Operators of disk arrays need a slide-in mains power supply. Two modules share the load, and either is swapped by hand, without tools, while the array runs. It must lock itself on insertion, then be secured by hand, and must not go in upside down. It runs continuously in a ventilated equipment room. We want a mid-priced product: sound and serviceable, without show.

The maker stamps sheet metal and assembles electronics. There is no welding line, and moulds must open and shut without slides.

Bay positions are taken from the bay's face, the case's centre line and its underside, seen from the front.

| Item | Target or limit |
|---|---|
| Volume | 20,000 a year |
| Bay | for a case 106 x 40 mm, 0.5 mm clear all round; 254 mm deep |
| Securing thread in bay face | M3, 57.8 mm right, 18 mm up |
| Slot in bay's left wall | 14 to 29 mm back, 26 to 32 mm up |
| Peg in bay floor | 6 mm wide, 2 mm high, 35 mm right, front 242 mm back |
| Backplane socket | takes a 1.6 mm card edge, 83 mm wide, centre 4.8 mm up, tip 262 mm back |
| Mains | 90 to 264 V, IEC 60320 C14 inlet, 10 A |
| Output | 460 W in all: 12 V 32 A, 5 V 32 A, 3.3 V 30 A, -12 V 1 A, 5 V standby 2 A |
| Hold-up at full load | 16 ms or more |
| Room air | 0 to 50 °C |
| Air warming at full load | 20 K at most |
| Mains to output creepage | 6.4 mm or more |
| Extraction pull | 80 N |
| Finger opening for the pull | 22 mm or more |
| Release push | 15 N at most |
| Projection ahead of bay face, stowed | 20 mm at most |
| Moving parts | out of reach of a 12 mm finger |
| Mass | 1.6 kg at most |

The designer's answer:

**What the bay and the load demand**

The bay fixes the section, the socket height and the thread, slot and peg. The free choices are how to move the air, how to fill a 40 mm height, and how to hold and release the module. I reckon the full-load loss at 140 W. A 20 K rise then needs 140 / (1.2 x 1005 x 20) = 5.8 l/s.

**Filling a 106 x 40 front**

1. *Two 40 mm fans, side by side.* One fan gives 9.4 l/s free, so about 4.7 l/s at half its free flow, which is too little. Three are 120 mm wide. Two take 80.5 mm and leave 25.5 mm on the left. A C14 inlet lying flat has a 31 mm flange, so it stands on end, where the flange is 24 mm wide.

2. *The case stops behind the fans.* Sheet 0.8 mm thick above and below a 40 mm fan would make 41.6 mm, and the bay has 41. So the fans sit bare between a front bracket and a fan bracket. The cover and base begin behind them, with lips stepped 0.8 mm inward under the brackets' flanges, and the outside stays flush.

3. *Air runs from rear to front.* Sixteen slots, 4.1 mm wide, run over the cover's rear bend and 28.2 mm down the rear face. They open about 1,820 mm², or 43% of that face. The fins run along the flow.

**Power train under a low roof**

4. *The main board is the plug.* The socket puts its underside 4 mm above the case's. Its 83 mm tongue ends 10.1 mm behind the case, so the large currents need no second connector. Six standoffs carry it, with two rubber bumpers under the heavy middle.

5. *A boost stage charges the capacitor to 390 V.* Straight from 90 V mains, a 470 µF capacitor would hold ½ x 470 µF x 127² = 3.8 J. The load alone takes 460 x 0.016 = 7.4 J. At 390 V it holds 36 J. The 30 x 45 mm can lies down, because upright it would stand through the cover.

6. *One mains-side sink and three output sinks.* Bridge, boost and forward devices lose 41 W together on a 108 mm aluminium sink. Their fully moulded bodies keep live metal off it. Each main rail has its own 54 mm sink for a 20 W rectifier, insulated by a silicone pad. Control, standby and supervisor circuits stand on upright cards; their components aren't in the model yet.

7. *A liner under the board.* Lead ends stand 2.0 mm above the steel floor, less than mains parts need, so 0.25 mm polycarbonate covers it.

**Locking, releasing and pulling**

8. *A spring leaf as latch.* A pivoted lever would add a pin and a spring. A 0.6 mm stainless leaf, riveted inside the front bracket's left wall, is catch, spring and arm in one. Its barb stands 2.0 mm out through a window. The knob's strip moves 4.6 mm to the end of its notch and draws the barb back more than 3 mm. With a 1.5 degree preload this takes about 9 N. If the section through the rivet holes takes all the bending, the stress is 9 x 54.2 / 0.53 = 920 MPa, so the strip must be spring-hard 301.

9. *A captive thumbscrew on an ear.* The thread lies 4.8 mm outside the case, so the front plate's right edge is flanged forward and an ear turned out from it. The ear's back lies 4.2 mm ahead of the plate and meets the bay's face. The flange is 24 mm high and takes the insertion push in its own plane.

10. *A folding handle.* A fixed one of the same rod, with only 22 mm of finger room behind its bar, would stand 22 + 6 - 4.2 = 24 mm ahead of the bay's face, against 20 allowed. A 6 mm steel bail turns on two slotted brass posts, one above the other, 8.5 mm right of centre, so the pull is nearly central. Long screws from behind the fan bracket hold the posts.

11. *A notch for the peg.* The floor's rear edge has a notch 8 mm wide and 12 mm deep. An upturned module meets the peg with a rib between the vents at its rear bend instead.

**How each family is made**

- Cover and base: 0.8 mm galvanised steel from progressive dies, with inside radii of 0.8 mm, reliefs beside the lips and drawn M3 collars.
- Brackets: 0.8 mm DC01 from progressive dies, plated afterwards, nickel in front and zinc behind.
- Latch leaf: stamped spring strip, with bend radii of four thicknesses.
- Knob: PC-ABS from an open-and-shut mould, hence 1 degree of draft and a pocket open below.
- Handle: bent rod, milled and drilled at the ends, polished and chromed. Posts: turned and slotted brass.
- Sinks: extruded 6063, sawn, drilled and tapped. Fins are 1 mm thick.
- Liner, pads and labels: cut with steel-rule dies.
- Boards: 1.6 mm FR4, etched, placed and soldered; the main board's card edge is bevelled.
- Bought: fans, wire guards, inlet, lamp, thumbscrew, standoffs, pins, screws and electronic components. Case screws have thin 120 degree heads, whose cones end within 0.8 mm sheet.

**Order of assembly**

1. Screw devices and heat sensors to the sinks. Solder sinks, magnetics and cards to the main board, then stake the heavy parts with silicone.
2. Pin the handle to its posts.
3. Fit earth stud, thumbscrew, latch, knob, inlet and lamp to the front bracket. Add fans, fan bracket, guards and handle.
4. Clinch the standoffs into the base, lay liner and bumpers, and screw the board down.
5. Screw the front unit to the base and plug in its leads.
6. Lower the cover, slide its lip 12 mm forward under the brackets, and drive the remaining screws. Test, then label.

**Check against the brief**

| Target | Verdict |
|---|---|
| Volume | Met in kind: dies and a mould suit 20,000 a year |
| Middle price | Not costed; quotes are needed before release |
| Bay section | Met: 106 x 40 mm; round stickers add 0.15 mm on top, and inside the bay only the barb stands further out |
| Bay depth | Met: 252.1 mm of 254 |
| Thread, slot, peg, socket | Met by position, save the card tip: 262.2 mm back, against 262; the board's tongue must be made 0.2 mm shorter |
| Self-locking, one way up | Met: barb and peg each overlap by 2.0 - 1.0 = 1.0 mm with all the bay's play against them |
| Mains and output | To be tested |
| Load sharing and live swap | To be tested: each main rail's voltage falls slightly with its current, and a MOSFET in each, not drawn here, is to keep a failed module off the shared supply |
| Hold-up | To be tested: estimated 20 ms, 16 ms with the capacitor at its lower tolerance; ageing lowers that, so it needs a larger capacitor |
| Room air, 0 to 50 °C | To be tested; see below for a stopped fan |
| Continuous running | Not shown: fan and capacitor life must be worked out at 50 °C |
| Air warming | To be tested: 12 K with both fans at half free flow |
| Creepage | To be tested: board rule 6.4 mm; the transformer's output holes lie 6.7 mm from its core, which leaves narrow copper rings |
| 80 N pull | To be tested: bail 30 MPa, posts 8 MPa; the fan bracket's web is the weakest, at about 113 MPa |
| Finger opening | Met: 26 mm between the legs, against 22 |
| Release push | To be tested: about 9 N |
| Projection, stowed | Met: 13.8 mm of 20, at the undone thumbscrew |
| Finger safety | Met: 6.4 mm between guard rings, against a 12 mm finger, and the fan's fixed hub lies behind the inner ring |
| Mass | To be tested: estimated 1.3 kg |

**Still open**

- With one fan stopped and the other drawing half its free flow through the case, the air warms by 25 K; air that leaks in through the stopped fan makes this worse. The mains-side sink is estimated at 107 °C in a 35 °C room. In a 50 °C room it would pass its 110 °C sensor, and the module may shut down. The buyer must say if it has to run on; that would take stronger fans and a larger sink.
- A sideways knock on the thumbscrew can bend its ear; a rib across the bend, not in the model yet, must stiffen it.
- The 12 V rail needs about 2 A of load for 5 V and 3.3 V to hold. Unless the buyer confirms that much for each module, the board needs a bleed load.
- No fan runs in standby, so the standby parts rely on board copper for cooling. Their temperature in a 50 °C room has yet to be calculated.

design.py (build123d, millimetres) builds the pieces and their assembly, and ends with product, the parts list, where each made piece names the folder of its shop programs. Its other words: bodies: what moves as one, the first standing still; joins: how the copies of a body hold; joints: a tree, each at 0 in the pose drawn; holds_by: the pair that keeps a setting, or hand, or load; stops: copies that meet at the end of a range; cables: drawn only; order: each copy with the way it comes from, and how far; show: about six seconds of the product at work; hosted: borne by the machine named in part_of; part_of: the larger machine; in_place: wound, tied or threaded where it sits; limbs: a latch, tab or flap that bends as part of its piece; yearly: how many are made in a year; spec: the ratings, loads, sizes and flows of such a product; tools: tool points with their payload. Part 1 of 2:

FILE: design.py
"""460 W hot-swap redundant power supply module. The front plate lies at y = 0; air runs from the rear to the front."""
import math

from build123d import *


# Case
WIDTH, HEIGHT, LENGTH = 106, 40, 247.9
HALF, MID = WIDTH / 2, HEIGHT / 2
SHEET = 0.8
CASE_R, BRACKET_R = 0.8, 0.4  # inside bend radii
RELIEF, CLINCH = 1, 0.04  # bend reliefs; how far pressed-in fasteners bite, a side
FLANGE_END, CORNER_END, WALL_END = 40.6, 36, 51  # how far the brackets reach back: middle, right corner, left wall
SEAM, NEST = 0.3, 0.1  # gaps at butt seams, and between the base's walls and the cover's skirts
CASE_END = LENGTH - SHEET - SEAM  # of the walls and the floor
LIP_X, LIP_START, LIP_ROOT, JOGGLE = (-49.3, 42.3), 31.9, 43.3, 30  # the lip steps under the brackets
LIP_SCREWS = [(x, 35.5) for x in (-40, -8.5, 38)]
SIDE_SCREW_Y, SIDE_SCREW_Z, BASE_WALL = (47, 167, 241), 11, 16
KEY_X, KEY_DEPTH = (31, 39), 12  # a notch in the floor passes the bay's peg, which an upturned module strikes
M3_CLEAR, COLLAR = 3.4, 1  # tapped M3 collars
SINK_D, SINK_ANGLE = 5.2, 120  # thin countersunk heads, whose cones end within the outer sheet
VENTS, VENT_PITCH, VENT_W, VENT_START = 16, 6.1, 4.1, 242.8
VENT_FOOT, REAR_FOOT, REAR_HALF, REAR_LIP, WING_Z = 11.8, 8.5, 49.2, 5.3, (11, 37)
SLOT_SIZE, SLOT_PAIRS, SLOT_PITCH, SLOT_Y = (5.6, 2.3), 5, (20.3, 9), 56.5
WINDOW, WINDOW_PITCH, TRANSFORMER_AT = (25, 3.8), 30, (-12.5, 146)  # the two long slots lie over the transformer
LABEL, LABEL_Y, RECESS, FILM = (97, 75), 203, 0.3, 0.15
SERIAL, SERIAL_AT = (55.5, 5.6), (6.5, 206.5)
STICKER_D, STICKER_AT, STICKER_PITCH = 11.2, (19.5, 159.2), 11.6

# Front
FAN, FAN_DEPTH, FAN_PITCH, FAN_FLANGE, FAN_BORE, FAN_HUB = 40, 28, 32, 4.5, 38, 24  # 40 mm fan
FAN_X = (-7.5, 33)
FAN_BACK, WEB_START = SHEET + FAN_DEPTH, -28  # the fan bracket's web and its left end
FAN_HOLES = [(x + dx * FAN_PITCH / 2, MID + dz * FAN_PITCH / 2) for x in FAN_X for dx in (-1, 1) for dz in (1, -1)]
POST_HOLES = FAN_HOLES[2:4]
GUARD_HOLES = [hole for hole in FAN_HOLES if hole not in POST_HOLES]
LEAD_X, LEAD_Z, LEAD_HOLE, LEAD_MOUTH, WEB_END = -19.3, 11.8, 4.2, 3, -31  # where the leads leave a fan, from its axis, and their open seats in its bracket
INLET_AT, INLET_CUT = (-40.1, 15.8), (20, 27.5)  # IEC 60320 C14
LAMP_AT, LAMP_HOLE = (-33.1, 35.6), 4.4
EAR_END, EAR_H, EAR_Y, THUMB_AT, THUMB_HOLE, THUMB_TRAVEL = 62.5, 12, -5, (57.8, 18), 5.4, 4.5
EAR_ROOT, OUTLET_END = (8, 32), 49.4  # the ear's flange spans the right outlet, which ends short of its bend
OUTLET, NOTCH_FLOOR, BEND_RELIEF_PITCH = (36.5, 10.5), 36.6, 20  # octagon: across, corner
INTAKE_H, INTAKE_END = 34, 50  # the intakes follow the fans' bores up to the bends
STUD_AT, DIMPLE_D, DIMPLE, TERMINAL_LEAN = (36.5, 16), 9, 0.8, 45  # earth stud, its head sunk in the left wall, between the inlet's leads
WIRE, RING_R, LEG_RISE, EYE_R, EYE_WRAP = 1.2, (15.2, 7.6), 4.2, 2.4, 285
ROD, REACH, HANDLE_R, TONGUE, TONGUE_L = 6, 26, 7, 2.8, 4.3
LEGS = (FAN_PITCH / 2, -FAN_PITCH / 2)
POST_L, POST_CHAMFER, PIVOT, SLOT, SLOT_FLOOR, PIN = 12, 0.4, 9, 3, 5.8, 2
FOLD = (-3.7, 94)  # degrees at which the tongues meet the slots' floors
PIN_FREE = 2.15  # a coiled pin before it is squeezed into its holes
LEAF, LEAF_R, STRIP_X, STRIP_TOP, NOTCH_X = 0.6, 2.4, (-48.9, -42.1), 38, (-49.6, -37.5)
LEAF_ROOT, LEAF_END, LEAF_Z, RIVETS = 44, 50.5, (24, 37), [(47.5, 27), (47.5, 34)]
BARB_Y, BARB_Z, BARB_L, BARB_ANGLE = (10, 23), 31.5, 4.5, 40
KNOB_AT, KNOB_TOP, KNOB_SKIRT = (sum(STRIP_X) / 2, -6.7), 1.4, 5
LATCH_SWING, LATCH_PRELOAD = 5.9, 1.5  # degrees to the end of the notch; degrees that the leaf is set toward the wall

# Boards
PCB, STANDOFF, STANDOFF_D, LINER, GRID = 1.6, 4, 5.4, 0.25, 2.54
DECK = STANDOFF + PCB
BOARD_HALF, BOARD_Y, TONGUE_HALF, EDGE_Y, BEVEL, BEVEL_DEPTH = 49.5, (37.5, 247), 41.5, 258, 20, 1.1
CARD_KEY_X, CARD_KEY = -11.5 * GRID, 1.6  # slot for the socket's key
MOUNTS = [(x, y) for x in (-44.5, 44.5) for y in (49.5, 167, 241)]
BUMPERS = [(0, 86), (TRANSFORMER_AT[0], 140)]  # carry the heavy middle of the board
SPINE, FIN, FIN_PITCH, FINS, TAB_Z, FOOT = 4.5, 1, 3.2, 10, 19, 5.7
FIN_Z = [TAB_Z + FIN_PITCH * (k - FINS / 2) for k in range(FINS)]
PRIMARY_SECTION, OUTPUT_SECTION = (11, 7, 2.5), (7.5, 16, 0)  # fins, the two that reach over the devices, and how far the foot stands back from mains pads
TAP_DEPTH, PIN_DEPTH, WASHER, PAD, LUG = 12, 5, 0.6, 0.3, 0.5
LEAD_OFF, SENSOR_OFF = 3, 1.5  # from a sink's face to the leads of its devices; from a heat sensor's lug to its leads
BODY, BRIDGE_BODY = 5, 3.5  # thickness of the devices
PRIMARY_L, PRIMARY_SEATS, PRIMARY_PINS = 108, (43, 23.5, 6.5, -10.5, -27.5, -50.5), (-44, 44)  # the last seat is the heat sensor's
OUTPUT_L, OUTPUT_SEATS, OUTPUT_PINS = 54, (-18.5,), (-24.5, 24.5)
PRIMARY_SINK = Location((35, 107, DECK), (0, 0, 180))
LANE_X, LANE_Y = (-29, 1, 31), 202.5  # faces of the 12 V, 5 V and 3.3 V sinks
LANES = [Pos(x, LANE_Y, DECK) for x in LANE_X]
PRIMARY_DEVICES = [PRIMARY_SINK * Pos(LEAD_OFF, y) for y in PRIMARY_SEATS[:-1]]
RECTIFIERS = [lane * Pos(LEAD_OFF, *OUTPUT_SEATS) for lane in LANES]
SENSORS = [PRIMARY_SINK * Pos(SENSOR_OFF, PRIMARY_SEATS[-1])] + [lane * Pos(PAD + BODY + SENSOR_OFF, *OUTPUT_SEATS) for lane in LANES]
CHOKES, CHOKE_D, CHOKE_W, PFC_D, PFC_W = [lane * Pos(9, 4.5) for lane in LANES], 26, 14, 29, 15
PIN_SEATS = [PRIMARY_SINK * Pos(-SPINE / 2 - PRIMARY_SECTION[2], y) for y in PRIMARY_PINS] + [lane * Pos(-SPINE / 2, y) for lane in LANES for y in OUTPUT_PINS]
CORE, BOBBIN_ROWS = (32, 22), (-15.25, 19)  # the bobbin's output row stands well clear of the core
CARD_H, CARD_OFF, CARD_PIN_Z = 29, 2.4, 4
SUPERVISOR_PINS = "FBK FBA ONK ONA SB LAMP STALL FAN A5 A3 HOT GND V3 V5 V12 AUX I3 I5 I12 BIAS N12 SB_OUT PG ALERT PSON"
CARDS = {  # upright boards: first header pin, length, length before that pin, header positions in use
    "control": ((-10.5, 84), 44, 5, (0, 1, 2, 4, 6, 7, 9, 10, 11, 12, 13)),
    "standby": ((14.5, 128.6), 44, 6.6, (0, 4, 5, 11, 12)),
    "supervisor": ((-44.5, 174.5), 66, 3, range(len(SUPERVISOR_PINS.split()))),
}

# Leads of the large soldered parts, from pin 1 on: x, y, hole
TO247 = [(0, y, 1.6) for y in (-5.45, 0, 5.45)]
GBU = [(0, y, 1.5) for y in (-7.62, -2.54, 2.54, 7.62)]
SENSOR = [(0, y, 0.8) for y in (-GRID / 2, GRID / 2)]
LINE_CHOKE = [(x, y, 1.3) for y in (7, -7) for x in (-4.5, 4.5)]
PFC_CHOKE = [(0, -10, 1.5), (0, 10, 1.5)]
OUTPUT_CHOKE = [(0, -8, 2.8), (0, 8, 2.8)]
COUPLED_CHOKE = OUTPUT_CHOKE + [(-5, 8, 1), (5, -8, 1)]
MAGAMP = [(0, 4, 2.3), (0, -4, 2.3)]
BULK = [(5, 25, 1.8), (-5, 25, 1.8)]
TRANSFORMER = [(x, BOBBIN_ROWS[0], 1.3) for x in (-12.7, 2.54, 12.7)] + [(5.08 * k - 12.7, BOBBIN_ROWS[1], 2.6) for k in range(6)]
SOLDERED = {  # reference: piece, place, leads
    "D1": ("Bridge rectifier", PRIMARY_DEVICES[0], GBU),
    "D2": ("Boost diode", PRIMARY_DEVICES[2], TO247),
    "Q1": ("Boost MOSFET", PRIMARY_DEVICES[1], TO247),
    **{f"Q{k}": ("MOSFET", PRIMARY_DEVICES[k + 1], TO247) for k in (2, 3)},
    **{f"D{k + 5}": ("Schottky rectifier", place, TO247) for k, place in enumerate(RECTIFIERS)},
    **{f"TH{k + 2}": ("Heat sensor", place, SENSOR) for k, place in enumerate(SENSORS)},
    "L1": ("Line choke", Pos(-11.5, 56.5, DECK), LINE_CHOKE),
    "L2": ("Line choke", Pos(13.5, 56.5, DECK), LINE_CHOKE),
    "L3": ("PFC choke", Pos(16, 88, DECK), PFC_CHOKE),
    "L4": ("Coupled choke", CHOKES[0], COUPLED_CHOKE),
    **{f"L{k + 4}": ("Output choke", CHOKES[k], OUTPUT_CHOKE) for k in (1, 2)},
    **{f"L{k + 6}": ("Magamp", LANES[k] * Location((1, -31.5, 0), (0, 0, 90)), MAGAMP) for k in (1, 2)},
    "C6": ("Bulk capacitor", Pos(-32, 97.5, DECK), BULK),
    "T1": ("Transformer bobbin", Pos(*TRANSFORMER_AT, DECK), TRANSFORMER),
    **{f"J{k + 2}": (f"{name.title()} header", Pos(*at, DECK), [(0, GRID * n, 1) for n in used]) for k, (name, (at, _, _, used)) in enumerate(CARDS.items())},
    **{f"H{k + 1}": ("Sink pin", place, [(0, 0, 2.4)]) for k, place in enumerate(PIN_SEATS)},
}
MAINS_PLUG, MAINS_PITCH = (-44.5, 58), 7.92
PLUG_Y, LAMP_PLUG, FAN_PLUGS, PLUG_PITCH = 40.4, -36, (-22, 11), 2  # along the board's front edge, right behind their leads
LEAD_END = -PCB - 1.2

UP, DOWN = (Align.CENTER, Align.CENTER, Align.MIN), (Align.CENTER, Align.CENTER, Align.MAX)
CUT = Mode.SUBTRACT


def facing(origin, way):
    """A place whose z axis points along way."""
    return Plane(origin, z_dir=way).location


def front(x, z, y=0):
    """A place on the front: its z axis points out of the case and its y axis up."""
    return Location((x, y, z), (90, 0, 0))


def block(x, y, z, mode=Mode.ADD):
    """A box between limits."""
    with Locations((min(x), min(y), min(z))):
        Box(*(abs(b - a) for a, b in (x, y, z)), align=Align.MIN, mode=mode)


def folded(plane, path, radius, thick=SHEET):
    """Section of a sheet whose middle runs along path."""
    with BuildSketch(plane) as section:
        with BuildLine():
            FilletPolyline(*path, radius=radius + thick / 2)
        trace(line_width=thick)
    return section.sketch


def outline(*corners):
    """A polygon; a corner's third number is its radius."""
    with BuildSketch() as shape:
        Polygon(*[corner[:2] for corner in corners], align=None)
        for x, y, radius in (corner for corner in corners if len(corner) == 3):
            fillet(shape.vertices().sort_by_distance((x, y, 0))[0], radius)
    return shape.sketch


def octagon(across, corner):
    with BuildSketch() as shape:
        Rectangle(across, across)
        chamfer(shape.vertices(), corner)
    return shape.sketch


def countersinks(places):
    with Locations(*places):
        CounterSinkHole(M3_CLEAR / 2, SINK_D / 2, SHEET, SINK_ANGLE)


def collars(places):
    """Drawn collars, tapped M3, on the far side of the sheet."""
    with Locations(*places):
        Cylinder((3 + SHEET) / 2, SHEET + COLLAR, align=DOWN)
        Cylinder(3 / 2, SHEET + COLLAR, align=DOWN, mode=CUT)


# Seats of the case screws and rivets, on the outside
TOP_SEATS = [facing((x, y, HEIGHT), (0, 0, 1)) for x, y in LIP_SCREWS]
BOTTOM_SEATS = [facing((x, y, 0), (0, 0, -1)) for x, y in LIP_SCREWS]
SIDE_SEATS = [facing((side * HALF, y, SIDE_SCREW_Z), (side, 0, 0)) for side in (-1, 1) for y in SIDE_SCREW_Y]
RIVET_SEATS = [facing((-HALF, y, z), (-1, 0, 0)) for y, z in RIVETS]
UNDER = Pos(0, 0, -SHEET)
COVER_COLLARS = [seat * UNDER for seat in TOP_SEATS]
BASE_COLLARS = [seat * UNDER for seat in BOTTOM_SEATS] + [seat * UNDER * Pos(0, 0, -NEST) for seat in SIDE_SEATS]
FAN_COLLARS = [front(x, z, FAN_BACK) for x, z in GUARD_HOLES]
STUD_SEAT = facing((-HALF, *STUD_AT), (-1, 0, 0))
RIVET_SINK, RIVET_HOLE = 3.2, 2.1


def channel(half, web, rim, left_start):
    """The U of cover and base, with the stepped lip at its front. web: height of the web's middle; rim: of the walls' edge."""
    step, side = math.copysign(SHEET, rim - web), half - SHEET / 2
    knee = FLANGE_END + SHEET / 2
    with BuildPart() as shell:
        extrude(folded(Plane.XZ.offset(-LIP_START), [(-side, rim), (-side, web), (side, web), (side, rim)], CASE_R), CASE_END - LIP_START, dir=(0, 1, 0))
        with BuildSketch():
            add(outline((-WIDTH, 0), (WIDTH, 0), (WIDTH, FLANGE_END + SEAM), (half - 2, FLANGE_END + SEAM), (half - 2, CORNER_END + SEAM, 0.5), (LIP_X[1] + RELIEF, CORNER_END + SEAM, 0.5),
                        (LIP_X[1] + RELIEF, LIP_ROOT), (LIP_X[0], LIP_ROOT), (LIP_X[0], left_start), (-WIDTH, left_start)))
        extrude(amount=HEIGHT, mode=CUT)
        lip = [(LIP_START, web + step), (knee, web + step), (knee + SHEET / math.tan(math.radians(JOGGLE)), web), (LIP_ROOT, web)]
        extrude(folded(Plane.YZ.offset(LIP_X[0]), lip, CASE_R), LIP_X[1] - LIP_X[0], dir=(1, 0, 0))
    return shell.part


def make_cover():
    top, rear, root, foot = HEIGHT - SHEET / 2, LENGTH - SHEET / 2, LENGTH - 2.4, REAR_FOOT + SHEET / 2
    with BuildPart() as cover:
        add(channel(HALF, top, SHEET, WALL_END + SEAM))
        block((-REAR_HALF - RELIEF, REAR_HALF + RELIEF), (root, LENGTH), (MID, HEIGHT), CUT)
        extrude(folded(Plane.YZ, [(root, top), (rear, top), (rear, foot), (LENGTH - REAR_LIP, foot)], CASE_R), REAR_HALF, both=True)
        with BuildSketch(Plane.XZ.offset(-LENGTH)), Locations((0, sum(WING_Z) / 2)):  # wings back the rear flange against the walls' ends
            RectangleRounded(WIDTH, WING_Z[1] - WING_Z[0], 1)
        extrude(amount=SHEET)
        with BuildSketch(Plane.XY.offset(HEIGHT)):
            with Locations((0, SLOT_Y)), GridLocations(*SLOT_PITCH, SLOT_PAIRS, 2):
                Rectangle(*SLOT_SIZE)
            with Locations(TRANSFORMER_AT), GridLocations(0, WINDOW_PITCH, 1, 2):
                Rectangle(*WINDOW)
            with Locations((0, VENT_START + 10)), GridLocations(VENT_PITCH, 0, VENTS, 1):
                SlotOverall(20, VENT_W, rotation=90)
        extrude(amount=-SHEET - CASE_R, mode=CUT)
        with BuildSketch(Plane.XZ.offset(-LENGTH)):  # the vents run on down the rear flange
            with Locations((0, VENT_FOOT + MID)), GridLocations(VENT_PITCH, 0, VENTS, 1):
                SlotOverall(HEIGHT, VENT_W, rotation=90)
        extrude(amount=SHEET + CASE_R, mode=CUT)
        for z, mode in ((HEIGHT - SHEET, Mode.ADD), (HEIGHT, CUT)):  # recess for the label
            with BuildSketch(Plane.XY.offset(z)), Locations((0, LABEL_Y)):
                RectangleRounded(LABEL[0] + 2 * RECESS, LABEL[1] + 2 * RECESS, 1 + RECESS)
            extrude(amount=-RECESS, taper=45, mode=mode)
        collars(COVER_COLLARS)
        countersinks(SIDE_SEATS[1:])
    return cover.part


def key_notch():
    with BuildSketch() as notch:
        with Locations((sum(KEY_X) / 2, CASE_END)):
            RectangleRounded(KEY_X[1] - KEY_X[0], 2 * KEY_DEPTH, 1)
    extrude(notch.sketch, SHEET, mode=CUT)


def make_base():
    with BuildPart() as base:
        add(channel(HALF - SHEET - NEST, SHEET / 2, BASE_WALL, LIP_ROOT + RELIEF / 2))
        key_notch()
        collars(BASE_COLLARS)
        with Locations(*MOUNTS):
            Hole(STANDOFF_D / 2, SHEET)
    return base.part


def make_front_bracket():
    wall, near, gap = -HALF + SHEET / 2, SHEET + BRACKET_R, SHEET + BRACKET_R + 0.5
    fan_side, low, high = FAN_X[0] - FAN / 2, THUMB_AT[1] - EAR_H / 2, THUMB_AT[1] + EAR_H / 2
    edge, ear, bend = HALF - SHEET / 2, EAR_Y + SHEET / 2, HALF - gap
    with BuildPart() as bracket:
        with BuildSketch(Plane.XZ):
            add(outline((gap - HALF, 0, 0.5), (HALF, 0, 1.5), (HALF, EAR_ROOT[0] - RELIEF, 0.5), (bend, EAR_ROOT[0] - RELIEF), (bend, EAR_ROOT[1] + RELIEF), (HALF, EAR_ROOT[1] + RELIEF, 0.5), (HALF, HEIGHT, 1.5),
                        (NOTCH_X[1], HEIGHT), (NOTCH_X[1], NOTCH_FLOOR, 0.4), (NOTCH_X[0], NOTCH_FLOOR, 0.4), (NOTCH_X[0], HEIGHT), (gap - HALF, HEIGHT, 0.5)))
            with Locations(*[(x, MID) for x in FAN_X]):
                add(octagon(*OUTLET), mode=CUT)
            add(outline((OUTLET_END, EAR_ROOT[0]), (bend, EAR_ROOT[0]), (bend, EAR_ROOT[1]), (OUTLET_END, EAR_ROOT[1])))
            with Locations(INLET_AT):
                RectangleRounded(*INLET_CUT, 1, mode=CUT)
            for places, d in ((FAN_HOLES, M3_CLEAR), ([LAMP_AT], LAMP_HOLE)):
                with Locations(*places):
                    Circle(d / 2, mode=CUT)
        extrude(amount=-SHEET)
        # The right edge is flanged forward, and the ear stands out from that flange
        extrude(folded(Plane.XY.offset(EAR_ROOT[0]), [(bend, SHEET / 2), (edge, SHEET / 2), (edge, -1)], BRACKET_R), EAR_ROOT[1] - EAR_ROOT[0], dir=(0, 0, 1))
        with BuildSketch(Plane.YZ.offset(HALF)):
            add(outline((-1, EAR_ROOT[0]), (-1, EAR_ROOT[1]), (EAR_Y + gap, high), (EAR_Y + gap, low)))
        extrude(amount=-SHEET)
        extrude(folded(Plane.XY.offset(low), [(edge, EAR_Y + gap), (edge, ear), (EAR_END, ear)], BRACKET_R), EAR_H, dir=(0, 0, 1))
        fillet(bracket.edges().filter_by(Axis.Y).group_by(Axis.X)[-1], 2)
        with Locations(front(*THUMB_AT, EAR_Y)):
            Hole(THUMB_HOLE / 2, SHEET)
        extrude(folded(Plane.XY.offset(gap), [(gap - HALF, SHEET / 2), (wall, SHEET / 2), (wall, gap)], BRACKET_R), HEIGHT - 2 * gap, dir=(0, 0, 1))
        flanges = [(fan_side, SHEET / 2), (wall, SHEET / 2), (wall, HEIGHT - SHEET / 2), (fan_side, HEIGHT - SHEET / 2)]
        extrude(folded(Plane.XZ.offset(-gap), flanges, BRACKET_R), WALL_END - gap, dir=(0, 1, 0))
        for z in ((0, SHEET), (HEIGHT - SHEET, HEIGHT)):
            block((gap - HALF, fan_side), (SHEET + SEAM, gap), z)
        with BuildSketch():  # the flanges' edge steps round the fan, the fan bracket and the cover
            add(outline((0, SHEET), (0, WALL_END), (LIP_X[0] - SEAM, WALL_END), (LIP_X[0] - SEAM, FLANGE_END, 0.5), (-30.3, FLANGE_END, 1), (-30.3, 29.8), (-28.3, 29.8, 0.5),
                        (-28.3, 25.5), (fan_side - 0.1, 24.5), (fan_side - 0.1, 6), (-28.3, 5), (-28.3, SHEET)))
        extrude(amount=HEIGHT, mode=CUT)
        block((-HALF, 0), (FLANGE_END, WALL_END), (0, gap), CUT)
        block((-HALF, near - HALF), (BARB_Y[0] - 0.6, BARB_Y[1] + 1), (BARB_Z - BARB_L - 0.8, BARB_Z + 0.5), CUT)  # barb window
        countersinks([TOP_SEATS[0], BOTTOM_SEATS[0], SIDE_SEATS[0]])
        with Locations(*RIVET_SEATS):
            CounterSinkHole(RIVET_HOLE / 2, RIVET_SINK / 2, SHEET, 90)
        for seat, mode in ((STUD_SEAT * UNDER, Mode.ADD), (STUD_SEAT, CUT)):
            with Locations(seat):
                Cone(DIMPLE_D / 2, DIMPLE_D / 2 + DIMPLE, DIMPLE, align=DOWN, mode=mode)
        with Locations(STUD_SEAT):
            Hole(4 / 2, DIMPLE + SHEET)
    return bracket.part

def make_fan_bracket():
    web, gap = FAN_BACK + SHEET / 2, SHEET + BRACKET_R + 0.5
    root = FAN_BACK + gap
    with BuildPart() as bracket:
        section = [(FLANGE_END, SHEET / 2), (web, SHEET / 2), (web, HEIGHT - SHEET / 2), (FLANGE_END, HEIGHT - SHEET / 2)]
        extrude(folded(Plane.YZ.offset(-30), section, BRACKET_R), WIDTH, dir=(1, 0, 0))
        with BuildSketch():
            add(outline((WEB_START, FAN_BACK), (HALF - gap, FAN_BACK), (HALF - gap, CORNER_END, 0.5), (LIP_X[1] + 0.7, CORNER_END, 0.5), (LIP_X[1] + 0.7, FLANGE_END, 1),
                        (-30, FLANGE_END, 1), (-30, root), (WEB_START, root)))
        extrude(amount=HEIGHT, mode=Mode.INTERSECT)
        extrude(folded(Plane.XY.offset(gap), [(HALF - gap, web), (HALF - SHEET / 2, web), (HALF - SHEET / 2, FLANGE_END)], BRACKET_R), HEIGHT - 2 * gap, dir=(0, 0, 1))
        block((WEB_END, WEB_START), (FAN_BACK, FAN_BACK + SHEET), (MID - INTAKE_H / 2, MID + INTAKE_H / 2))
        with BuildSketch(Plane.XZ.offset(-FAN_BACK)):
            with Locations(*[(x, MID) for x in FAN_X]):
                Circle(FAN_BORE / 2)  # intakes
                with Locations((LEAD_X, LEAD_Z)):  # a fan's plug goes through the intake, and its leads sideways into their seat
                    Circle(LEAD_HOLE / 2)
                    Rectangle(FAN_BORE / 2, LEAD_MOUTH, rotation=math.degrees(math.atan(LEAD_Z / LEAD_X)), align=(Align.MIN, Align.CENTER))
            with Locations((INTAKE_END, MID)):
                Rectangle(WIDTH, INTAKE_H, align=(Align.MAX, Align.CENTER), mode=Mode.INTERSECT)
            with Locations(*[(x, MID) for x in FAN_X]), GridLocations(BEND_RELIEF_PITCH, HEIGHT, 2, 2):
                Rectangle(RELIEF, 2 * gap)  # reliefs across the bends
        extrude(amount=-gap - 0.3, mode=CUT)
        with Locations(*[front(x, z, FAN_BACK) for x, z in POST_HOLES]):
            Hole(M3_CLEAR / 2, SHEET)
        collars(FAN_COLLARS)
        countersinks(TOP_SEATS[1:] + BOTTOM_SEATS[1:])
    return bracket.part


def make_latch_leaf():
    """The folded strip stiffens it from the knob to the barb's heel, so that it bends behind the barb.
    The barb is a tab set out sideways: its slanted edge is the ramp, and its square front edge rises from inside the wall, so that no sheet gets under it."""
    x, lean, level = SHEET - HALF + LEAF / 2, math.radians(BARB_ANGLE), STRIP_TOP - LEAF / 2
    start, strip_end, shoulder, heel = 1.6, 9, STRIP_TOP - LEAF - LEAF_R - 0.5, BARB_Y[1] + 1.5
    knee, bend = BARB_Z - (LEAF_R + LEAF / 2) * math.tan(lean / 2), 1.3
    with BuildPart() as leaf:
        with BuildSketch(Plane.YZ.offset(x)):
            add(outline((start, BARB_Z, 1), (heel, BARB_Z, 0.5), (heel, LEAF_Z[0], 2), (LEAF_END, LEAF_Z[0], 1),
                        (LEAF_END, LEAF_Z[1], 1), (heel + 5, LEAF_Z[1], 2), (heel + 2, shoulder, 1), (start, shoulder)))
        with BuildSketch(Plane((x, 0, knee), x_dir=(0, 1, 0), z_dir=(-math.cos(lean), 0, math.sin(lean)))):
            add(outline((BARB_Y[0], bend), (BARB_Y[1], bend), (BARB_Y[0] + 1.5, BARB_L), (BARB_Y[0], BARB_L, 0.3)))
        extrude(amount=LEAF / 2, both=True)
        barb = [(x, shoulder), (x, knee), (x - bend * math.sin(lean), knee - bend * math.cos(lean))]
        extrude(folded(Plane.XZ.offset(-BARB_Y[0]), barb, LEAF_R, LEAF), BARB_Y[1] - BARB_Y[0], dir=(0, 1, 0))
        extrude(folded(Plane.XZ.offset(-start), [(x, shoulder), (x, level), (STRIP_X[0], level)], LEAF_R, LEAF), heel - start, dir=(0, 1, 0))
        with BuildSketch(Plane.XY.offset(STRIP_TOP)):
            add(outline((STRIP_X[0], KNOB_AT[1] - 3.5, 2), (STRIP_X[1], KNOB_AT[1] - 3.5, 2), (STRIP_X[1], strip_end, 2), (STRIP_X[0] + 2.5, heel, 1), (STRIP_X[0], heel)))
            with Locations(KNOB_AT):
                Circle(2.2 / 2, mode=CUT)
        extrude(amount=-LEAF)
        with Locations(*RIVET_SEATS):
            Hole(RIVET_HOLE / 2, SHEET + LEAF)
    return leaf.part


def knob_pocket():
    rim = Plane.XY.offset(-KNOB_SKIRT)
    with BuildPart() as pocket:
        with BuildSketch(rim):
            add(outline((-3.75, 6), (-3.75, -3.7, 6.9), (0.05, -9.25, 1.9), (3.75, -9.25, 1.9), (3.75, 6)))
        extrude(amount=KNOB_SKIRT)
        draft(pocket.faces().filter_by(rim, reverse=True), rim, 1)
        fillet(pocket.edges().group_by(Axis.Z)[-1], 0.3)
    return pocket.part


def make_latch_knob():
    """A cap, open below and behind, that straddles the leaf's strip."""
    with BuildPart() as knob:
        with BuildSketch(Plane.XY.offset(-KNOB_SKIRT)):
            add(outline((-4.8, 4.5), (-4.8, -4, 8), (-0.5, -10.3, 3), (4.8, -10.3, 3), (4.8, 4.5)))
        extrude(amount=KNOB_SKIRT + KNOB_TOP, taper=1)
        fillet(knob.edges().group_by(Axis.Z)[-1], 0.6)
        add(knob_pocket(), mode=CUT)
        with Locations((0, 0, KNOB_TOP)):
            CounterSinkHole(2.2 / 2, 4.2 / 2, counter_sink_angle=90)
    return knob.part


def bent_rod(path, d):
    with BuildPart() as rod:
        with BuildSketch(Plane(path @ 0, z_dir=path % 0)):
            Circle(d / 2)
        sweep(path=path)
    return rod.part


def handle_path():
    with BuildLine() as path:
        FilletPolyline((-ROD / 2, 0, LEGS[0]), (REACH, 0, LEGS[0]), (REACH, 0, LEGS[1]), (-ROD / 2, 0, LEGS[1]), radius=HANDLE_R)
    return path.wire()


def make_handle():
    """Turns about z. The tongues stop it on the floors of the posts' slots: folded by their sides, raised by their square corners."""
    with BuildPart() as handle:
        add(bent_rod(handle_path(), ROD))
        for z in LEGS:
            for side in (1, -1):
                block((-ROD, TONGUE_L), (-ROD, ROD), (z + side * TONGUE / 2, z + side * ROD), CUT)
        with BuildSketch():
            Rectangle(ROD / 2, ROD / 2, align=(Align.MAX, Align.MIN))
            Circle(ROD / 2, mode=CUT)
            Circle(PIN / 2)
        extrude(amount=FAN_PITCH, both=True, mode=CUT)
    return handle.part


def make_handle_post():
    with BuildPart() as post:
        Cylinder(ROD / 2, POST_L, align=UP)
        chamfer(post.edges().sort_by(Axis.Z)[-1], POST_CHAMFER)
        Cylinder(3 / 2, SLOT_FLOOR, align=UP, mode=CUT)  # M3
        block((-ROD, ROD), (-SLOT / 2, SLOT / 2), (SLOT_FLOOR, POST_L), CUT)
        with Locations((0, 0, PIVOT)):
            Cylinder(PIN / 2, ROD, rotation=(90, 0, 0), mode=CUT)
    return post.part


def sink_section(fin, roof, set_back):
    with BuildSketch() as section:
        with Locations(*[(-SPINE, z) for z in FIN_Z]):
            Rectangle(fin, FIN, align=(Align.MAX, Align.CENTER))
        with Locations(*[(0, z) for z in FIN_Z[-2:]]):
            Rectangle(roof, FIN, align=(Align.MIN, Align.CENTER))
        with Locations((-set_back, 0)):  # foot
            Rectangle(SPINE, FOOT + FIN, align=(Align.MAX, Align.MIN))
        with Locations((0, FOOT)):
            Rectangle(SPINE, FIN_Z[-1] + FIN / 2 - FOOT, align=(Align.MAX, Align.MIN))
        fillet([v for v in section.vertices() if v.Y > 1], 0.4)
    return section.sketch


def heat_sink(length, seats, pins, section):
    with BuildPart() as sink:
        with BuildSketch(Plane.XZ):
            add(sink_section(*section))
        extrude(amount=length / 2, both=True)
        with Locations(*[facing((0, y, TAB_Z), (1, 0, 0)) for y in seats]):
            Hole(2.5 / 2, SPINE + section[0])
            Hole(3 / 2, TAP_DEPTH)  # M3
        with Locations(*[(-SPINE / 2 - section[2], y) for y in pins]):
            Cylinder(PIN / 2, PIN_DEPTH, align=UP, mode=CUT)
    return sink.part


def make_primary_sink():
    return heat_sink(PRIMARY_L, PRIMARY_SEATS, PRIMARY_PINS, PRIMARY_SECTION)


def make_output_sink():
    return heat_sink(OUTPUT_L, OUTPUT_SEATS, OUTPUT_PINS, OUTPUT_SECTION)


def film(size, thick, holes=(), d=0, middle=(0, 0)):
    with BuildPart() as piece:
        with BuildSketch():
            with Locations(middle):
                RectangleRounded(*size, 1)
            for hole in holes:
                with Locations(hole):
                    Circle(d / 2, mode=CUT)
        extrude(amount=thick)
    return piece.part


def make_output_pad():
    return film((17, 25), PAD, [(0, TAB_Z)], 3.2, (0, 14))


def make_liner():
    with BuildPart() as liner:
        add(film((100.8, CASE_END - LIP_ROOT + 0.3), LINER, MOUNTS, STANDOFF_D + 0.2, (0, (CASE_END + LIP_ROOT - 0.3) / 2)))
        key_notch()
    return liner.part


def make_rating_label():
    return film((LABEL[0] - 0.6, LABEL[1] - 0.6), FILM)


def make_serial_label():
    return film(SERIAL, FILM)


def make_test_sticker():
    with BuildPart() as sticker:
        Cylinder(STICKER_D / 2, FILM, align=UP)
    return sticker.part


def board_outline():
    right = [(BOARD_HALF, BOARD_Y[0], 1), (BOARD_HALF, BOARD_Y[1], 1), (TONGUE_HALF, BOARD_Y[1], 1), (TONGUE_HALF, EDGE_Y - 1), (TONGUE_HALF - 1, EDGE_Y)]
    with BuildSketch() as board:
        add(outline(*right, *[(-x, *rest) for x, *rest in reversed(right)]))
        with Locations((CARD_KEY_X, EDGE_Y)):
            SlotOverall(20, CARD_KEY, rotation=90, mode=CUT)
    return board.sketch


def make_main_board():
    with BuildPart() as board:
        extrude(board_outline(), PCB)
        for z, way in ((0, 1), (PCB, -1)):  # bevels of the card edge
            with BuildSketch(Plane.YZ):
                Polygon((EDGE_Y - BEVEL_DEPTH, z), (EDGE_Y, z), (EDGE_Y, z + way * BEVEL_DEPTH * math.tan(math.radians(BEVEL))), align=None)
            extrude(amount=BOARD_HALF, both=True, mode=CUT)
        with BuildSketch():
            with Locations(*MOUNTS):
                Circle(3.2 / 2)
            for _, place, leads in SOLDERED.values():
                for x, y, d in leads:
                    with Locations(tuple((place * Pos(x, y)).position)[:2]):
                        Circle(d / 2)
        extrude(amount=PCB, mode=CUT)
    return board.part


def card(name):
    _, length, before, used = CARDS[name]
    return film((length, CARD_H), PCB, [(before + GRID * n, CARD_PIN_Z) for n in used], 1, (length / 2, CARD_H / 2))


def card_place(name):
    (x, y), _, before, _ = CARDS[name]
    return Plane.YZ.location * Pos(y - before, DECK, x - CARD_OFF - PCB)


def make_control_board():
    return card("control")


def make_standby_board():
    return card("standby")


def make_supervisor_board():
    return card("supervisor")


# Bought parts
def cross_recess(top, span):
    with BuildPart() as recess:
        with Locations((0, 0, top)):
            Box(span, span / 4.5, span, align=DOWN)
            Box(span / 4.5, span, span, align=DOWN)
            Cone(span / 6, span / 2, span / 2, align=DOWN, mode=Mode.INTERSECT)
    add(recess.part, mode=CUT)


def pan_screw(length):
    with BuildPart() as screw:  # ISO 7045 M3
        Cylinder(5.6 / 2, 2.4, align=UP)
        fillet(screw.edges().sort_by(Axis.Z)[-1], 1.3)
        Cylinder(3 / 2, length, align=DOWN)
        cross_recess(2.4, 3)
    return screw.part


def flat_screw(d, length, head, angle):
    with BuildPart() as screw:
        Cone(d / 2, head / 2, (head - d) / 2 / math.tan(math.radians(angle / 2)), align=DOWN)
        Cylinder(d / 2, length, align=DOWN)
        cross_recess(0, d * 0.9)
    return screw.part


def nut(d, across, high, insert=0):
    with BuildPart() as piece:
        with BuildSketch():
            RegularPolygon(across / 2, 6, major_radius=False)
            Circle(d / 2, mode=CUT)
        extrude(amount=high)
        if insert:
            add(tube(across - 0.4, d, high + insert))
    return piece.part


def tube(d, bore, length):
    with BuildPart() as piece:
        Cylinder(d / 2, length, align=UP)
        if bore:
            Hole(bore / 2)
    return piece.part


def clinched(d, bore, length):
    """A stud or standoff whose knurled foot is pressed flush into the sheet."""
    with BuildPart() as piece:
        Cylinder(d / 2 + CLINCH, SHEET, align=UP)
        add(tube(d, 0, length))
        if bore:
            Hole(bore / 2)
    return piece.part


def make_earth_stud():
    with BuildPart() as stud:
        add(clinched(4, 0, 8))
        Cylinder(5.8 / 2, 0.6, align=DOWN)
    return stud.part


def make_lead_bush():
    with BuildPart() as bush:
        Cylinder(LEAD_HOLE / 2 + 0.2, SHEET, align=UP)  # as it is before the hole squeezes it
        with Locations((0, 0, SHEET)):
            Cylinder(LEAD_HOLE / 2 + 0.6, 1, align=UP)
        Hole(3.2 / 2)
        block((-0.1, 0.1), (0, LEAD_HOLE), (0, 2), CUT)  # slit
    return bush.part


def make_fan_guard():
    """Two rings on two V legs, which crank down to the plate and end in screw eyes."""
    screw, low = FAN_PITCH / 2, WIRE / 2
    upper = [(screw - EYE_R, screw, low), (screw - EYE_R, 14, low), (11.7, 11.1, LEG_RISE)]
    with BuildLine() as path:
        FilletPolyline(*upper, (0.7, 0, LEG_RISE), *[(x, -y, z) for x, y, z in reversed(upper)], radius=1.3)
        for side in (1, -1):
            turns = [math.radians(180 - a) for a in (0, EYE_WRAP / 2, EYE_WRAP)]
            ThreePointArc(*[(screw + EYE_R * math.cos(a), side * (screw + EYE_R * math.sin(a)), low) for a in turns])
    leg = bent_rod(path.wire(), WIRE)
    with BuildPart() as guard:
        with Locations((0, 0, LEG_RISE - WIRE + 0.3)):  # the welds set the wires into each other
            for radius in RING_R:
                Torus(radius, WIRE / 2)
        with PolarLocations(0, 2):
            add(leg)
    return guard.part


def make_rivet():
    with BuildPart() as rivet:
        Cone(1, RIVET_SINK / 2, RIVET_SINK / 2 - 1, align=DOWN)
        Cylinder(1, SHEET + LEAF, align=DOWN)
        with Locations((0, 0, -SHEET - LEAF)):
            Cylinder(1.5, 0.5, align=DOWN)
    return rivet.part


def make_ring_terminal():
    with BuildPart() as terminal:
        Cylinder(4, 0.8, align=UP)
        block((-1.4, 1.4), (0, 7), (0, 0.8))
        Hole(4.3 / 2)
        with Locations(front(0, 1.65, 6)):
            Cylinder(1.65, 5, align=DOWN)
    return terminal.part


def make_inlet():
    """IEC 60320 C14: the flange seats on z = 0 and the earth pin lies toward +y."""
    floor, long = -13.5, INLET_CUT[1] / 2
    with BuildPart() as inlet:
        with BuildSketch():
            RectangleRounded(31, 24, 1.5)
        extrude(amount=3)
        chamfer(inlet.edges().group_by(Axis.Z)[-1], 0.5)
        with BuildSketch():
            RectangleRounded(INLET_CUT[1] - 0.4, INLET_CUT[0] - 0.4, 2.3)
        extrude(amount=-16)
        with BuildSketch(Plane.XY.offset(floor)):
            add(outline((-12.3, -8.3, 1.5), (12.3, -8.3, 1.5), (12.3, 3.3), (7.3, 8.3), (-7.3, 8.3), (-12.3, 3.3)))
        extrude(amount=16.5, mode=CUT)
        for x, y, pin in ((-7, -2, 12.5), (7, -2, 12.5), (0, 2, 15.5)):
            block((x - 1, x + 1), (y - 2, y + 2), (floor, floor + pin))
            block((x - 0.4, x + 0.4), (y - 2.4, y + 2.4), (-16, -24))
        for side in (-1, 1):  # snaps
            with BuildSketch(Plane.XZ):
                Polygon((side * (long - 0.5), -SHEET - 0.1), (side * (long + 0.7), -SHEET - 0.1), (side * (long - 0.5), -8), align=None)
            extrude(amount=4, both=True)
    return inlet.part


def make_lamp():
    with BuildPart() as lamp:
        Cylinder(2.6, 2.2, align=UP)
        fillet(lamp.edges().sort_by(Axis.Z)[-1], 1.2)
        Cylinder(LAMP_HOLE / 2 - 0.05, 8, align=DOWN)
        with Locations((0, 0, -SHEET - 0.1)):
            Cone(LAMP_HOLE / 2 - 0.05, LAMP_HOLE / 2 + 0.35, 2.5, align=DOWN)  # snap
    return lamp.part


def make_ferrule():
    with BuildPart() as ferrule:
        Cylinder(3.6, 7, align=UP)
        Cylinder(THUMB_HOLE / 2 + CLINCH, SHEET, align=DOWN)
        Hole(3.3 / 2)
    return ferrule.part


def make_thumbscrew():
    skirt, top = 5, 13
    with BuildPart() as screw:
        with BuildSketch(Plane.XY.offset(skirt)):
            Circle(5)
            with PolarLocations(5, 36):
                Rectangle(0.4, 0.4, rotation=45, mode=CUT)
        extrude(amount=top - skirt - 0.6)
        with Locations((0, 0, top)):
            Cone(4.7, 4.1, 0.6, align=DOWN)
        Cylinder(3.7, 7 + THUMB_TRAVEL, align=UP, mode=CUT)
        with Locations((0, 0, top)):
            Cylinder(3 / 2, top + SHEET, align=DOWN)
        cross_recess(top, 3.4)
    return screw.part


def make_fan_frame():
    """The struts and the outlet lie at z = 0, the inlet at -FAN_DEPTH."""
    with BuildPart() as frame:
        with BuildSketch(Plane.XY, Plane.XY.offset(FAN_FLANGE - FAN_DEPTH)):
            RectangleRounded(FAN, FAN, 3)
        extrude(amount=-FAN_FLANGE)
        with BuildSketch() as barrel:
            add(octagon(FAN, 11.3))
            fillet(barrel.vertices(), 8)
            for side in (-1, 1):  # two opposite corners are closed
                with Locations((-side * 15.2, side * 15.2)):
                    SlotOverall(9, 6, rotation=-45)
        extrude(amount=-FAN_DEPTH)
        Hole(FAN_BORE / 2)
        with GridLocations(FAN_PITCH, FAN_PITCH, 2, 2):
            Hole(3.5 / 2)
        Cylinder(FAN_HUB / 2, 3, align=DOWN)
        with PolarLocations(15.3, 3, 30):
            Box(8.4, 2.4, 3, align=DOWN)
        block((-FAN, LEAD_X + 0.8), (LEAD_Z - 1.6, LEAD_Z + 1.6), (-MID, -FAN_DEPTH), CUT)  # notch for the leads
    return frame.part


def make_fan_rotor():
    with BuildPart() as rotor:
        with BuildSketch(Plane.XY.offset(-6)), PolarLocations(14.7, 5):
            Rectangle(7.4, 1.6)
        add([Solid.extrude_linear_with_rotation(blade, (0, 0, 0), (0, 0, -19), 65) for blade in rotor.pending_faces])
        with Locations((0, 0, -3.4)):
            Cylinder(FAN_HUB / 2 - 0.3, FAN_DEPTH - 4, align=DOWN)
    return rotor.part


def power_device(width, thick, top, leads, pad=0):
    """Stands with its back to -x and its screw hole TAB_Z over the board."""
    back = pad - LEAD_OFF
    with BuildPart() as device:
        block((back, back + thick), (-width / 2, width / 2), (4.2, top))
        for _, y, _ in leads:
            block((-0.3, 0.3), (y - 0.6, y + 0.6), (LEAD_END, 4.2))
        with Locations(facing((0, 0, TAB_Z), (1, 0, 0))):
            Hole(3.6 / 2)
    return device.part


def make_heat_sensor():
    with BuildPart() as sensor:
        with BuildSketch(Plane.YZ.offset(-SENSOR_OFF)), Locations((0, TAB_Z)):
            Circle(3.5)
            Rectangle(3.6, 6, align=(Align.CENTER, Align.MAX))
            Circle(3.2 / 2, mode=CUT)
        extrude(amount=LUG)
        block((-SENSOR_OFF, SENSOR_OFF), (-1.8, 1.8), (8, 14))
        with Locations(*[(x, y, LEAD_END) for x, y, _ in SENSOR]):
            Cylinder(0.3, 8 - LEAD_END, align=UP)
    return sensor.part


def toroid(d, wide, leads):
    """A wound ring core that stands on a base plate, its axis along x."""
    middle, deep = d / 2 + 0.8, 0.33 * d
    with BuildPart() as choke:
        with BuildSketch(Plane.XY.offset(middle)), Locations((0, (d - deep) / 2)):
            RectangleRounded(wide, deep, 0.4 * deep)
        revolve(axis=Axis((0, 0, middle), (1, 0, 0)))
        Box(wide, 2 * abs(leads[0][1]) + 4, 1.2, align=UP)
        for x, y, hole in leads:
            with Locations((x, y, LEAD_END)):
                Cylinder(hole / 2 - 0.1, middle - math.sqrt(d * d / 4 - y * y) + 3 - LEAD_END, align=UP)
    return choke.part


def make_bulk_capacitor():
    with BuildPart() as can:
        with Locations((0, 0, 15)):
            Cylinder(15, 45, rotation=(90, 0, 0))
        fillet(can.edges().filter_by(GeomType.CIRCLE), 1)
        for x, y, _ in BULK:
            block((x - 0.7, x + 0.7), (y - 3.5, y + 0.4), (14.6, 15.4))
            block((x - 0.7, x + 0.7), (y - 0.4, y + 0.4), (LEAD_END, 15))
    return can.part


def make_staking_bead():
    """Silicone, run in between the board and the lying capacitor."""
    with BuildPart() as bead:
        block((4, 10), (-15, 15), (0, 4))
        add(make_bulk_capacitor(), mode=CUT)
    return bead.part


def make_staking_fillet():
    """Silicone, run along the foot of a choke or a card."""
    with BuildPart() as bead:
        with BuildSketch(Plane.XZ):
            Polygon((0, 0), (2.5, 0), (0, 2.5), align=None)
        extrude(amount=7, both=True)
    return bead.part


def make_transformer_bobbin():
    with BuildPart() as bobbin:
        block((-CORE[0] / 2, CORE[0] / 2), (BOBBIN_ROWS[0] - 1.75, BOBBIN_ROWS[1] + 2), (0, 3))
        Box(*CORE, 3, align=UP, mode=CUT)
        for side in (-1, 1):
            block((-7, 7), (side * CORE[1] / 2, side * 14), (3, 5))
        with Locations((0, 0, 4.5)):
            Cylinder(13.4, 17, align=UP)  # taped windings
        for x, y, hole in TRANSFORMER:
            with Locations((x, y)):
                Cylinder(hole / 2 - 0.1, -LEAD_END, align=DOWN)
    return bobbin.part


def make_transformer_core():
    with BuildPart() as core:
        with Locations((0, 0, 0.5)):
            Box(*CORE, 25, align=UP)
        with Locations((0, 0, 4.5)):
            Cylinder(13.7, 17, align=UP, mode=CUT)
    return core.part

def header(name):
    used = CARDS[name][3]
    with BuildPart() as piece:
        block((-GRID / 2, GRID / 2), (-GRID / 2, GRID * (used[-1] + 0.5)), (0, GRID))
        with BuildSketch(*[Plane.XZ.offset(-GRID * n) for n in used]):
            with BuildLine():
                Polyline((0.32, LEAD_END), (0.32, CARD_PIN_Z + 0.32), (-4.9, CARD_PIN_Z + 0.32), (-4.9, CARD_PIN_Z - 0.32), (-0.32, CARD_PIN_Z - 0.32), (-0.32, LEAD_END), close=True)
            make_face()
        extrude(amount=0.32, both=True)
    return piece.part


def places(piece):
    return [place for name, place, _ in SOLDERED.values() if name == piece]


FAN_PLACES = [front(x, MID, SHEET) for x in FAN_X]
GUARDS = [front(x, MID) for x in FAN_X]
HINGE = (POST_HOLES[0][0], -WIRE - PIVOT, MID)
KNOB = Pos(*KNOB_AT, STRIP_TOP)
THUMB = front(*THUMB_AT, EAR_Y)
STUD = Plane.YZ.location * Pos(*STUD_AT, DIMPLE - HALF)
CLAMPED = [*zip(PRIMARY_DEVICES, [BRIDGE_BODY - LEAD_OFF] + [BODY - LEAD_OFF] * 4), *[(place, LUG - SENSOR_OFF) for place in SENSORS]]
DEVICE_SEATS = [place * facing((face, 0, TAB_Z), (1, 0, 0)) for place, face in CLAMPED]
STAKED = {  # where the silicone fillets lie
    "PFC choke-1": places("PFC choke")[0] * Pos(PFC_W / 2, 0),
    **{name: place * Pos(CHOKE_W / 2, 0) for name, place in zip(("Coupled choke-1", "Output choke-1", "Output choke-2"), CHOKES)},
    "Standby board-1": places("Standby header")[0] * Location((-CARD_OFF - PCB, 7, 0), (0, 0, 180)),
}

if __name__ == "__main__":
    fan_frame, fan_rotor, fan_cap = make_fan_frame(), make_fan_rotor(), tube(FAN_HUB - 1, 0, 0.2)
    guard, lead_bush, post = make_fan_guard(), make_lead_bush(), make_handle_post()
    long_screw, device_screw, board_screw, case_screw = pan_screw(35), pan_screw(12), pan_screw(5), flat_screw(3, 4, SINK_D, SINK_ANGLE)
    hinge_pin, sink_pin, standoff, rivet = tube(PIN_FREE, 1.2, ROD), tube(PIN + 0.08, 0, 7), clinched(STANDOFF_D, 3, STANDOFF), make_rivet()
    output_sink, output_pad, sensor, sticker = make_output_sink(), make_output_pad(), make_heat_sensor(), make_test_sticker()
    spring_washer, bumper, bead, staking = tube(7, 3.2, WASHER), tube(10, 0, 3), make_staking_bead(), make_staking_fillet()
    full_pack, to247 = power_device(15.9, BODY, 25.1, TO247), power_device(15.9, BODY, 25.1, TO247, PAD)
    line_choke, output_choke, magamp = toroid(21, 12, LINE_CHOKE), toroid(CHOKE_D, CHOKE_W, OUTPUT_CHOKE), toroid(15, 6.5, MAGAMP)
    assembly = Compound(children=[
        make_base(),  # Base-1
        make_cover(),  # Cover-1
        make_front_bracket(),  # Front bracket-1
        make_fan_bracket(),  # Fan bracket-1
        *[facing((x + LEAD_X, FAN_BACK, MID + LEAD_Z), (0, 1, 0)) * lead_bush for x in FAN_X],  # Lead bush
        *[seat * case_screw for seat in BOTTOM_SEATS + SIDE_SEATS + TOP_SEATS],  # Case screw
        Pos(0, LABEL_Y, HEIGHT - RECESS) * make_rating_label(),  # Rating label-1
        Pos(*SERIAL_AT, HEIGHT - RECESS + FILM) * make_serial_label(),  # Serial label-1
        *[Pos(STICKER_AT[0] + STICKER_PITCH * k, STICKER_AT[1], HEIGHT) * sticker for k in range(3)],  # Test sticker
        *[place * fan_frame for place in FAN_PLACES],  # Fan frame
        *[place * fan_rotor for place in FAN_PLACES],  # Fan rotor
        *[place * fan_cap for place in FAN_PLACES],  # Fan hub cap
        *[place * guard for place in GUARDS],  # Fan guard
        *[front(x, z, -WIRE) * long_screw for x, z in GUARD_HOLES],  # Fan screw
        *[facing((x, FAN_BACK + SHEET, z), (0, 1, 0)) * long_screw for x, z in POST_HOLES],  # Post screw
        *[front(x, z, -WIRE) * post for x, z in POST_HOLES],  # Handle post
        *[Pos(x, HINGE[1], z - ROD / 2) * hinge_pin for x, z in POST_HOLES],  # Hinge pin
        Pos(HINGE) * make_handle(),  # Handle-1
        THUMB * make_ferrule(),  # Ferrule-1
        THUMB * make_thumbscrew(),  # Thumbscrew-1
        make_latch_leaf(),  # Latch leaf-1
        *[seat * rivet for seat in RIVET_SEATS],  # Rivet
        KNOB * make_latch_knob(),  # Latch knob-1
        KNOB * Pos(0, 0, KNOB_TOP - 0.2) * flat_screw(2, 5, 3.8, 90),  # Knob screw-1
        KNOB * facing((0, 0, -LEAF), (0, 0, -1)) * nut(2, 4, 1.6, 0.6),  # Knob nut-1
        front(*INLET_AT) * Rot(0, 0, -90) * make_inlet(),  # Inlet-1
        front(*LAMP_AT) * make_lamp(),  # Status lamp-1
        STUD * make_earth_stud(),  # Earth stud-1
        STUD * Pos(0, 0, SHEET) * tube(8, 4.3, 0.5),  # Toothed washer-1
        STUD * Location((0, 0, SHEET + 0.5), (0, 0, -TERMINAL_LEAN)) * make_ring_terminal(),  # Earth terminal-1
        STUD * Pos(0, 0, SHEET + 1.3) * nut(4, 7, 3.2),  # Earth nut-1
        *[Pos(x, y) * standoff for x, y in MOUNTS],  # Standoff
        Pos(0, 0, SHEET) * make_liner(),  # Liner-1
        *[Pos(x, y, SHEET + LINER) * bumper for x, y in BUMPERS],  # Bumper
        Pos(0, 0, STANDOFF) * make_main_board(),  # Main board-1
        *[Pos(x, y, DECK) * board_screw for x, y in MOUNTS],  # Board screw
        card_place("control") * make_control_board(),  # Control board-1
        card_place("standby") * make_standby_board(),  # Standby board-1
        card_place("supervisor") * make_supervisor_board(),  # Supervisor board-1
        places("Control header")[0] * header("control"),  # Control header-1
        places("Standby header")[0] * header("standby"),  # Standby header-1
        places("Supervisor header")[0] * header("supervisor"),  # Supervisor header-1
        PRIMARY_SINK * make_primary_sink(),  # Primary sink-1
        *[lane * output_sink for lane in LANES],  # Output sink
        *[seat * Pos(0, 0, LEAD_END) * sink_pin for seat in PIN_SEATS],  # Sink pin
        *[place * Pos(-LEAD_OFF, 0) * Plane.YZ.location * output_pad for place in RECTIFIERS],  # Output pad
        PRIMARY_DEVICES[0] * power_device(22, BRIDGE_BODY, 23, GBU),  # Bridge rectifier-1
        *[place * full_pack for place in places("MOSFET")],  # MOSFET
        *[place * full_pack for place in places("Boost MOSFET")],  # Boost MOSFET
        *[place * full_pack for place in places("Boost diode")],  # Boost diode
        *[place * to247 for place in RECTIFIERS],  # Schottky rectifier
        *[place * sensor for place in SENSORS],  # Heat sensor
        *[seat * spring_washer for seat in DEVICE_SEATS],  # Spring washer
        *[seat * Pos(0, 0, WASHER) * device_screw for seat in DEVICE_SEATS],  # Device screw
        *[place * line_choke for place in places("Line choke")],  # Line choke
        places("PFC choke")[0] * toroid(PFC_D, PFC_W, PFC_CHOKE),  # PFC choke-1
        places("Coupled choke")[0] * toroid(CHOKE_D, CHOKE_W, COUPLED_CHOKE),  # Coupled choke-1
        *[place * output_choke for place in places("Output choke")],  # Output choke
        *[place * magamp for place in places("Magamp")],  # Magamp
        places("Bulk capacitor")[0] * make_bulk_capacitor(),  # Bulk capacitor-1
        *[places("Bulk capacitor")[0] * Rot(0, 0, turn) * bead for turn in (0, 180)],  # Staking bead
        *[place * staking for place in STAKED.values()],  # Staking fillet
        SOLDERED["T1"][1] * make_transformer_bobbin(),  # Transformer bobbin-1
        SOLDERED["T1"][1] * make_transformer_core(),  # Transformer core-1
    ])


def made(name, material, finish, **more):
    return {name: {"folder": name.lower().replace(" ", "_"), "material": material, "finish": finish, **more}}


def bought(name, sold_as, material, finish, grams, **more):
    return {name: {"bought": sold_as, "material": material, "finish": finish, "grams": grams, **more}}


def thread(male, d, start, end):
    return [{"male": male, "d": d, "pitch": {2: 0.4, 3: 0.5, 4: 0.7}[d], "from": [0, 0, start], "to": [0, 0, end]}]


def copies(name, first, last):
    return [f"{name}-{k}" for k in range(first, last + 1)]


def put(names, way, travel, **more):
    return {"put": [names] if isinstance(names, str) else names, "from": way, "travel": travel, **more}


def cable(d, colour, *stations):
    return {"d": d, "finish": f"{colour} plastic", "through": [["case", at, way] for at, way in stations]}


LEFT, RIGHT, AHEAD, BEHIND, BELOW, ABOVE = (-1, 0, 0), (1, 0, 0), (0, -1, 0), (0, 1, 0), (0, 0, -1), (0, 0, 1)
FAN_UNIT = "fan 40 x 28 12 V 7 W 20 CFM 300 Pa, two ball bearings, own thermistor speed control, locked-rotor signal"
CAPTIVE = "captive panel screw M3, knurled knob 10, spring inside, flare-in ferrule"
FORWARD = "forward transformer PQ32/25, 34:3:2 turns, triple-insulated primary, 500 VA, loss 5 W"
SILICONE = "neutral-cure silicone adhesive, V0"
ON_PRIMARY = ["Bridge rectifier-1", "Boost MOSFET-1", "Boost diode-1", *copies("MOSFET", 1, 2), "Heat sensor-1"]
WOUND = [*copies("Line choke", 1, 2), "PFC choke-1", "Coupled choke-1", *copies("Output choke", 1, 2), *copies("Magamp", 1, 2), "Bulk capacitor-1"]
HEADERS = [f"{name.title()} header-1" for name in CARDS]

product = {
    "name": "460 W hot-swap redundant power supply module",
    "yearly": 20000,
    "part_of": "disk array",
    "pieces": {
        **made("Base", "galvanised steel DX51D", "zinc steel"),
        **made("Cover", "galvanised steel DX51D", "zinc steel"),
        **made("Front bracket", "steel DC01", "nickel"),
        **made("Fan bracket", "steel DC01", "zinc steel"),
        **made("Latch leaf", "stainless spring steel 301", "stainless steel", flexible=True),
        **made("Latch knob", "PC-ABS V0", "black plastic"),
        **made("Handle", "mild steel S235", "chrome"),
        **made("Handle post", "brass C360", "chrome"),
        **made("Primary sink", "aluminium 6063-T6", "aluminium"),
        **made("Output sink", "aluminium 6063-T6", "aluminium"),
        **made("Output pad", "silicone", "grey rubber"),  # heat-conducting silicone on glass cloth
        **made("Liner", "PC V0", "black plastic"),
        **made("Rating label", "PET", "#c3c9a0 plastic"),
        **made("Serial label", "PET", "white plastic"),
        **made("Test sticker", "PET", "white plastic"),
        **made("Main board", "FR4", "green"),
        **made("Control board", "FR4", "green"),
        **made("Standby board", "FR4", "green"),
        **made("Supervisor board", "FR4", "green"),
        "Fan screw": {"bought": "ISO7045 M3x35", "finish": "nickel"},  # fan, post and board screws carry a locking patch
        "Post screw": {"bought": "ISO7045 M3x35", "finish": "nickel"},
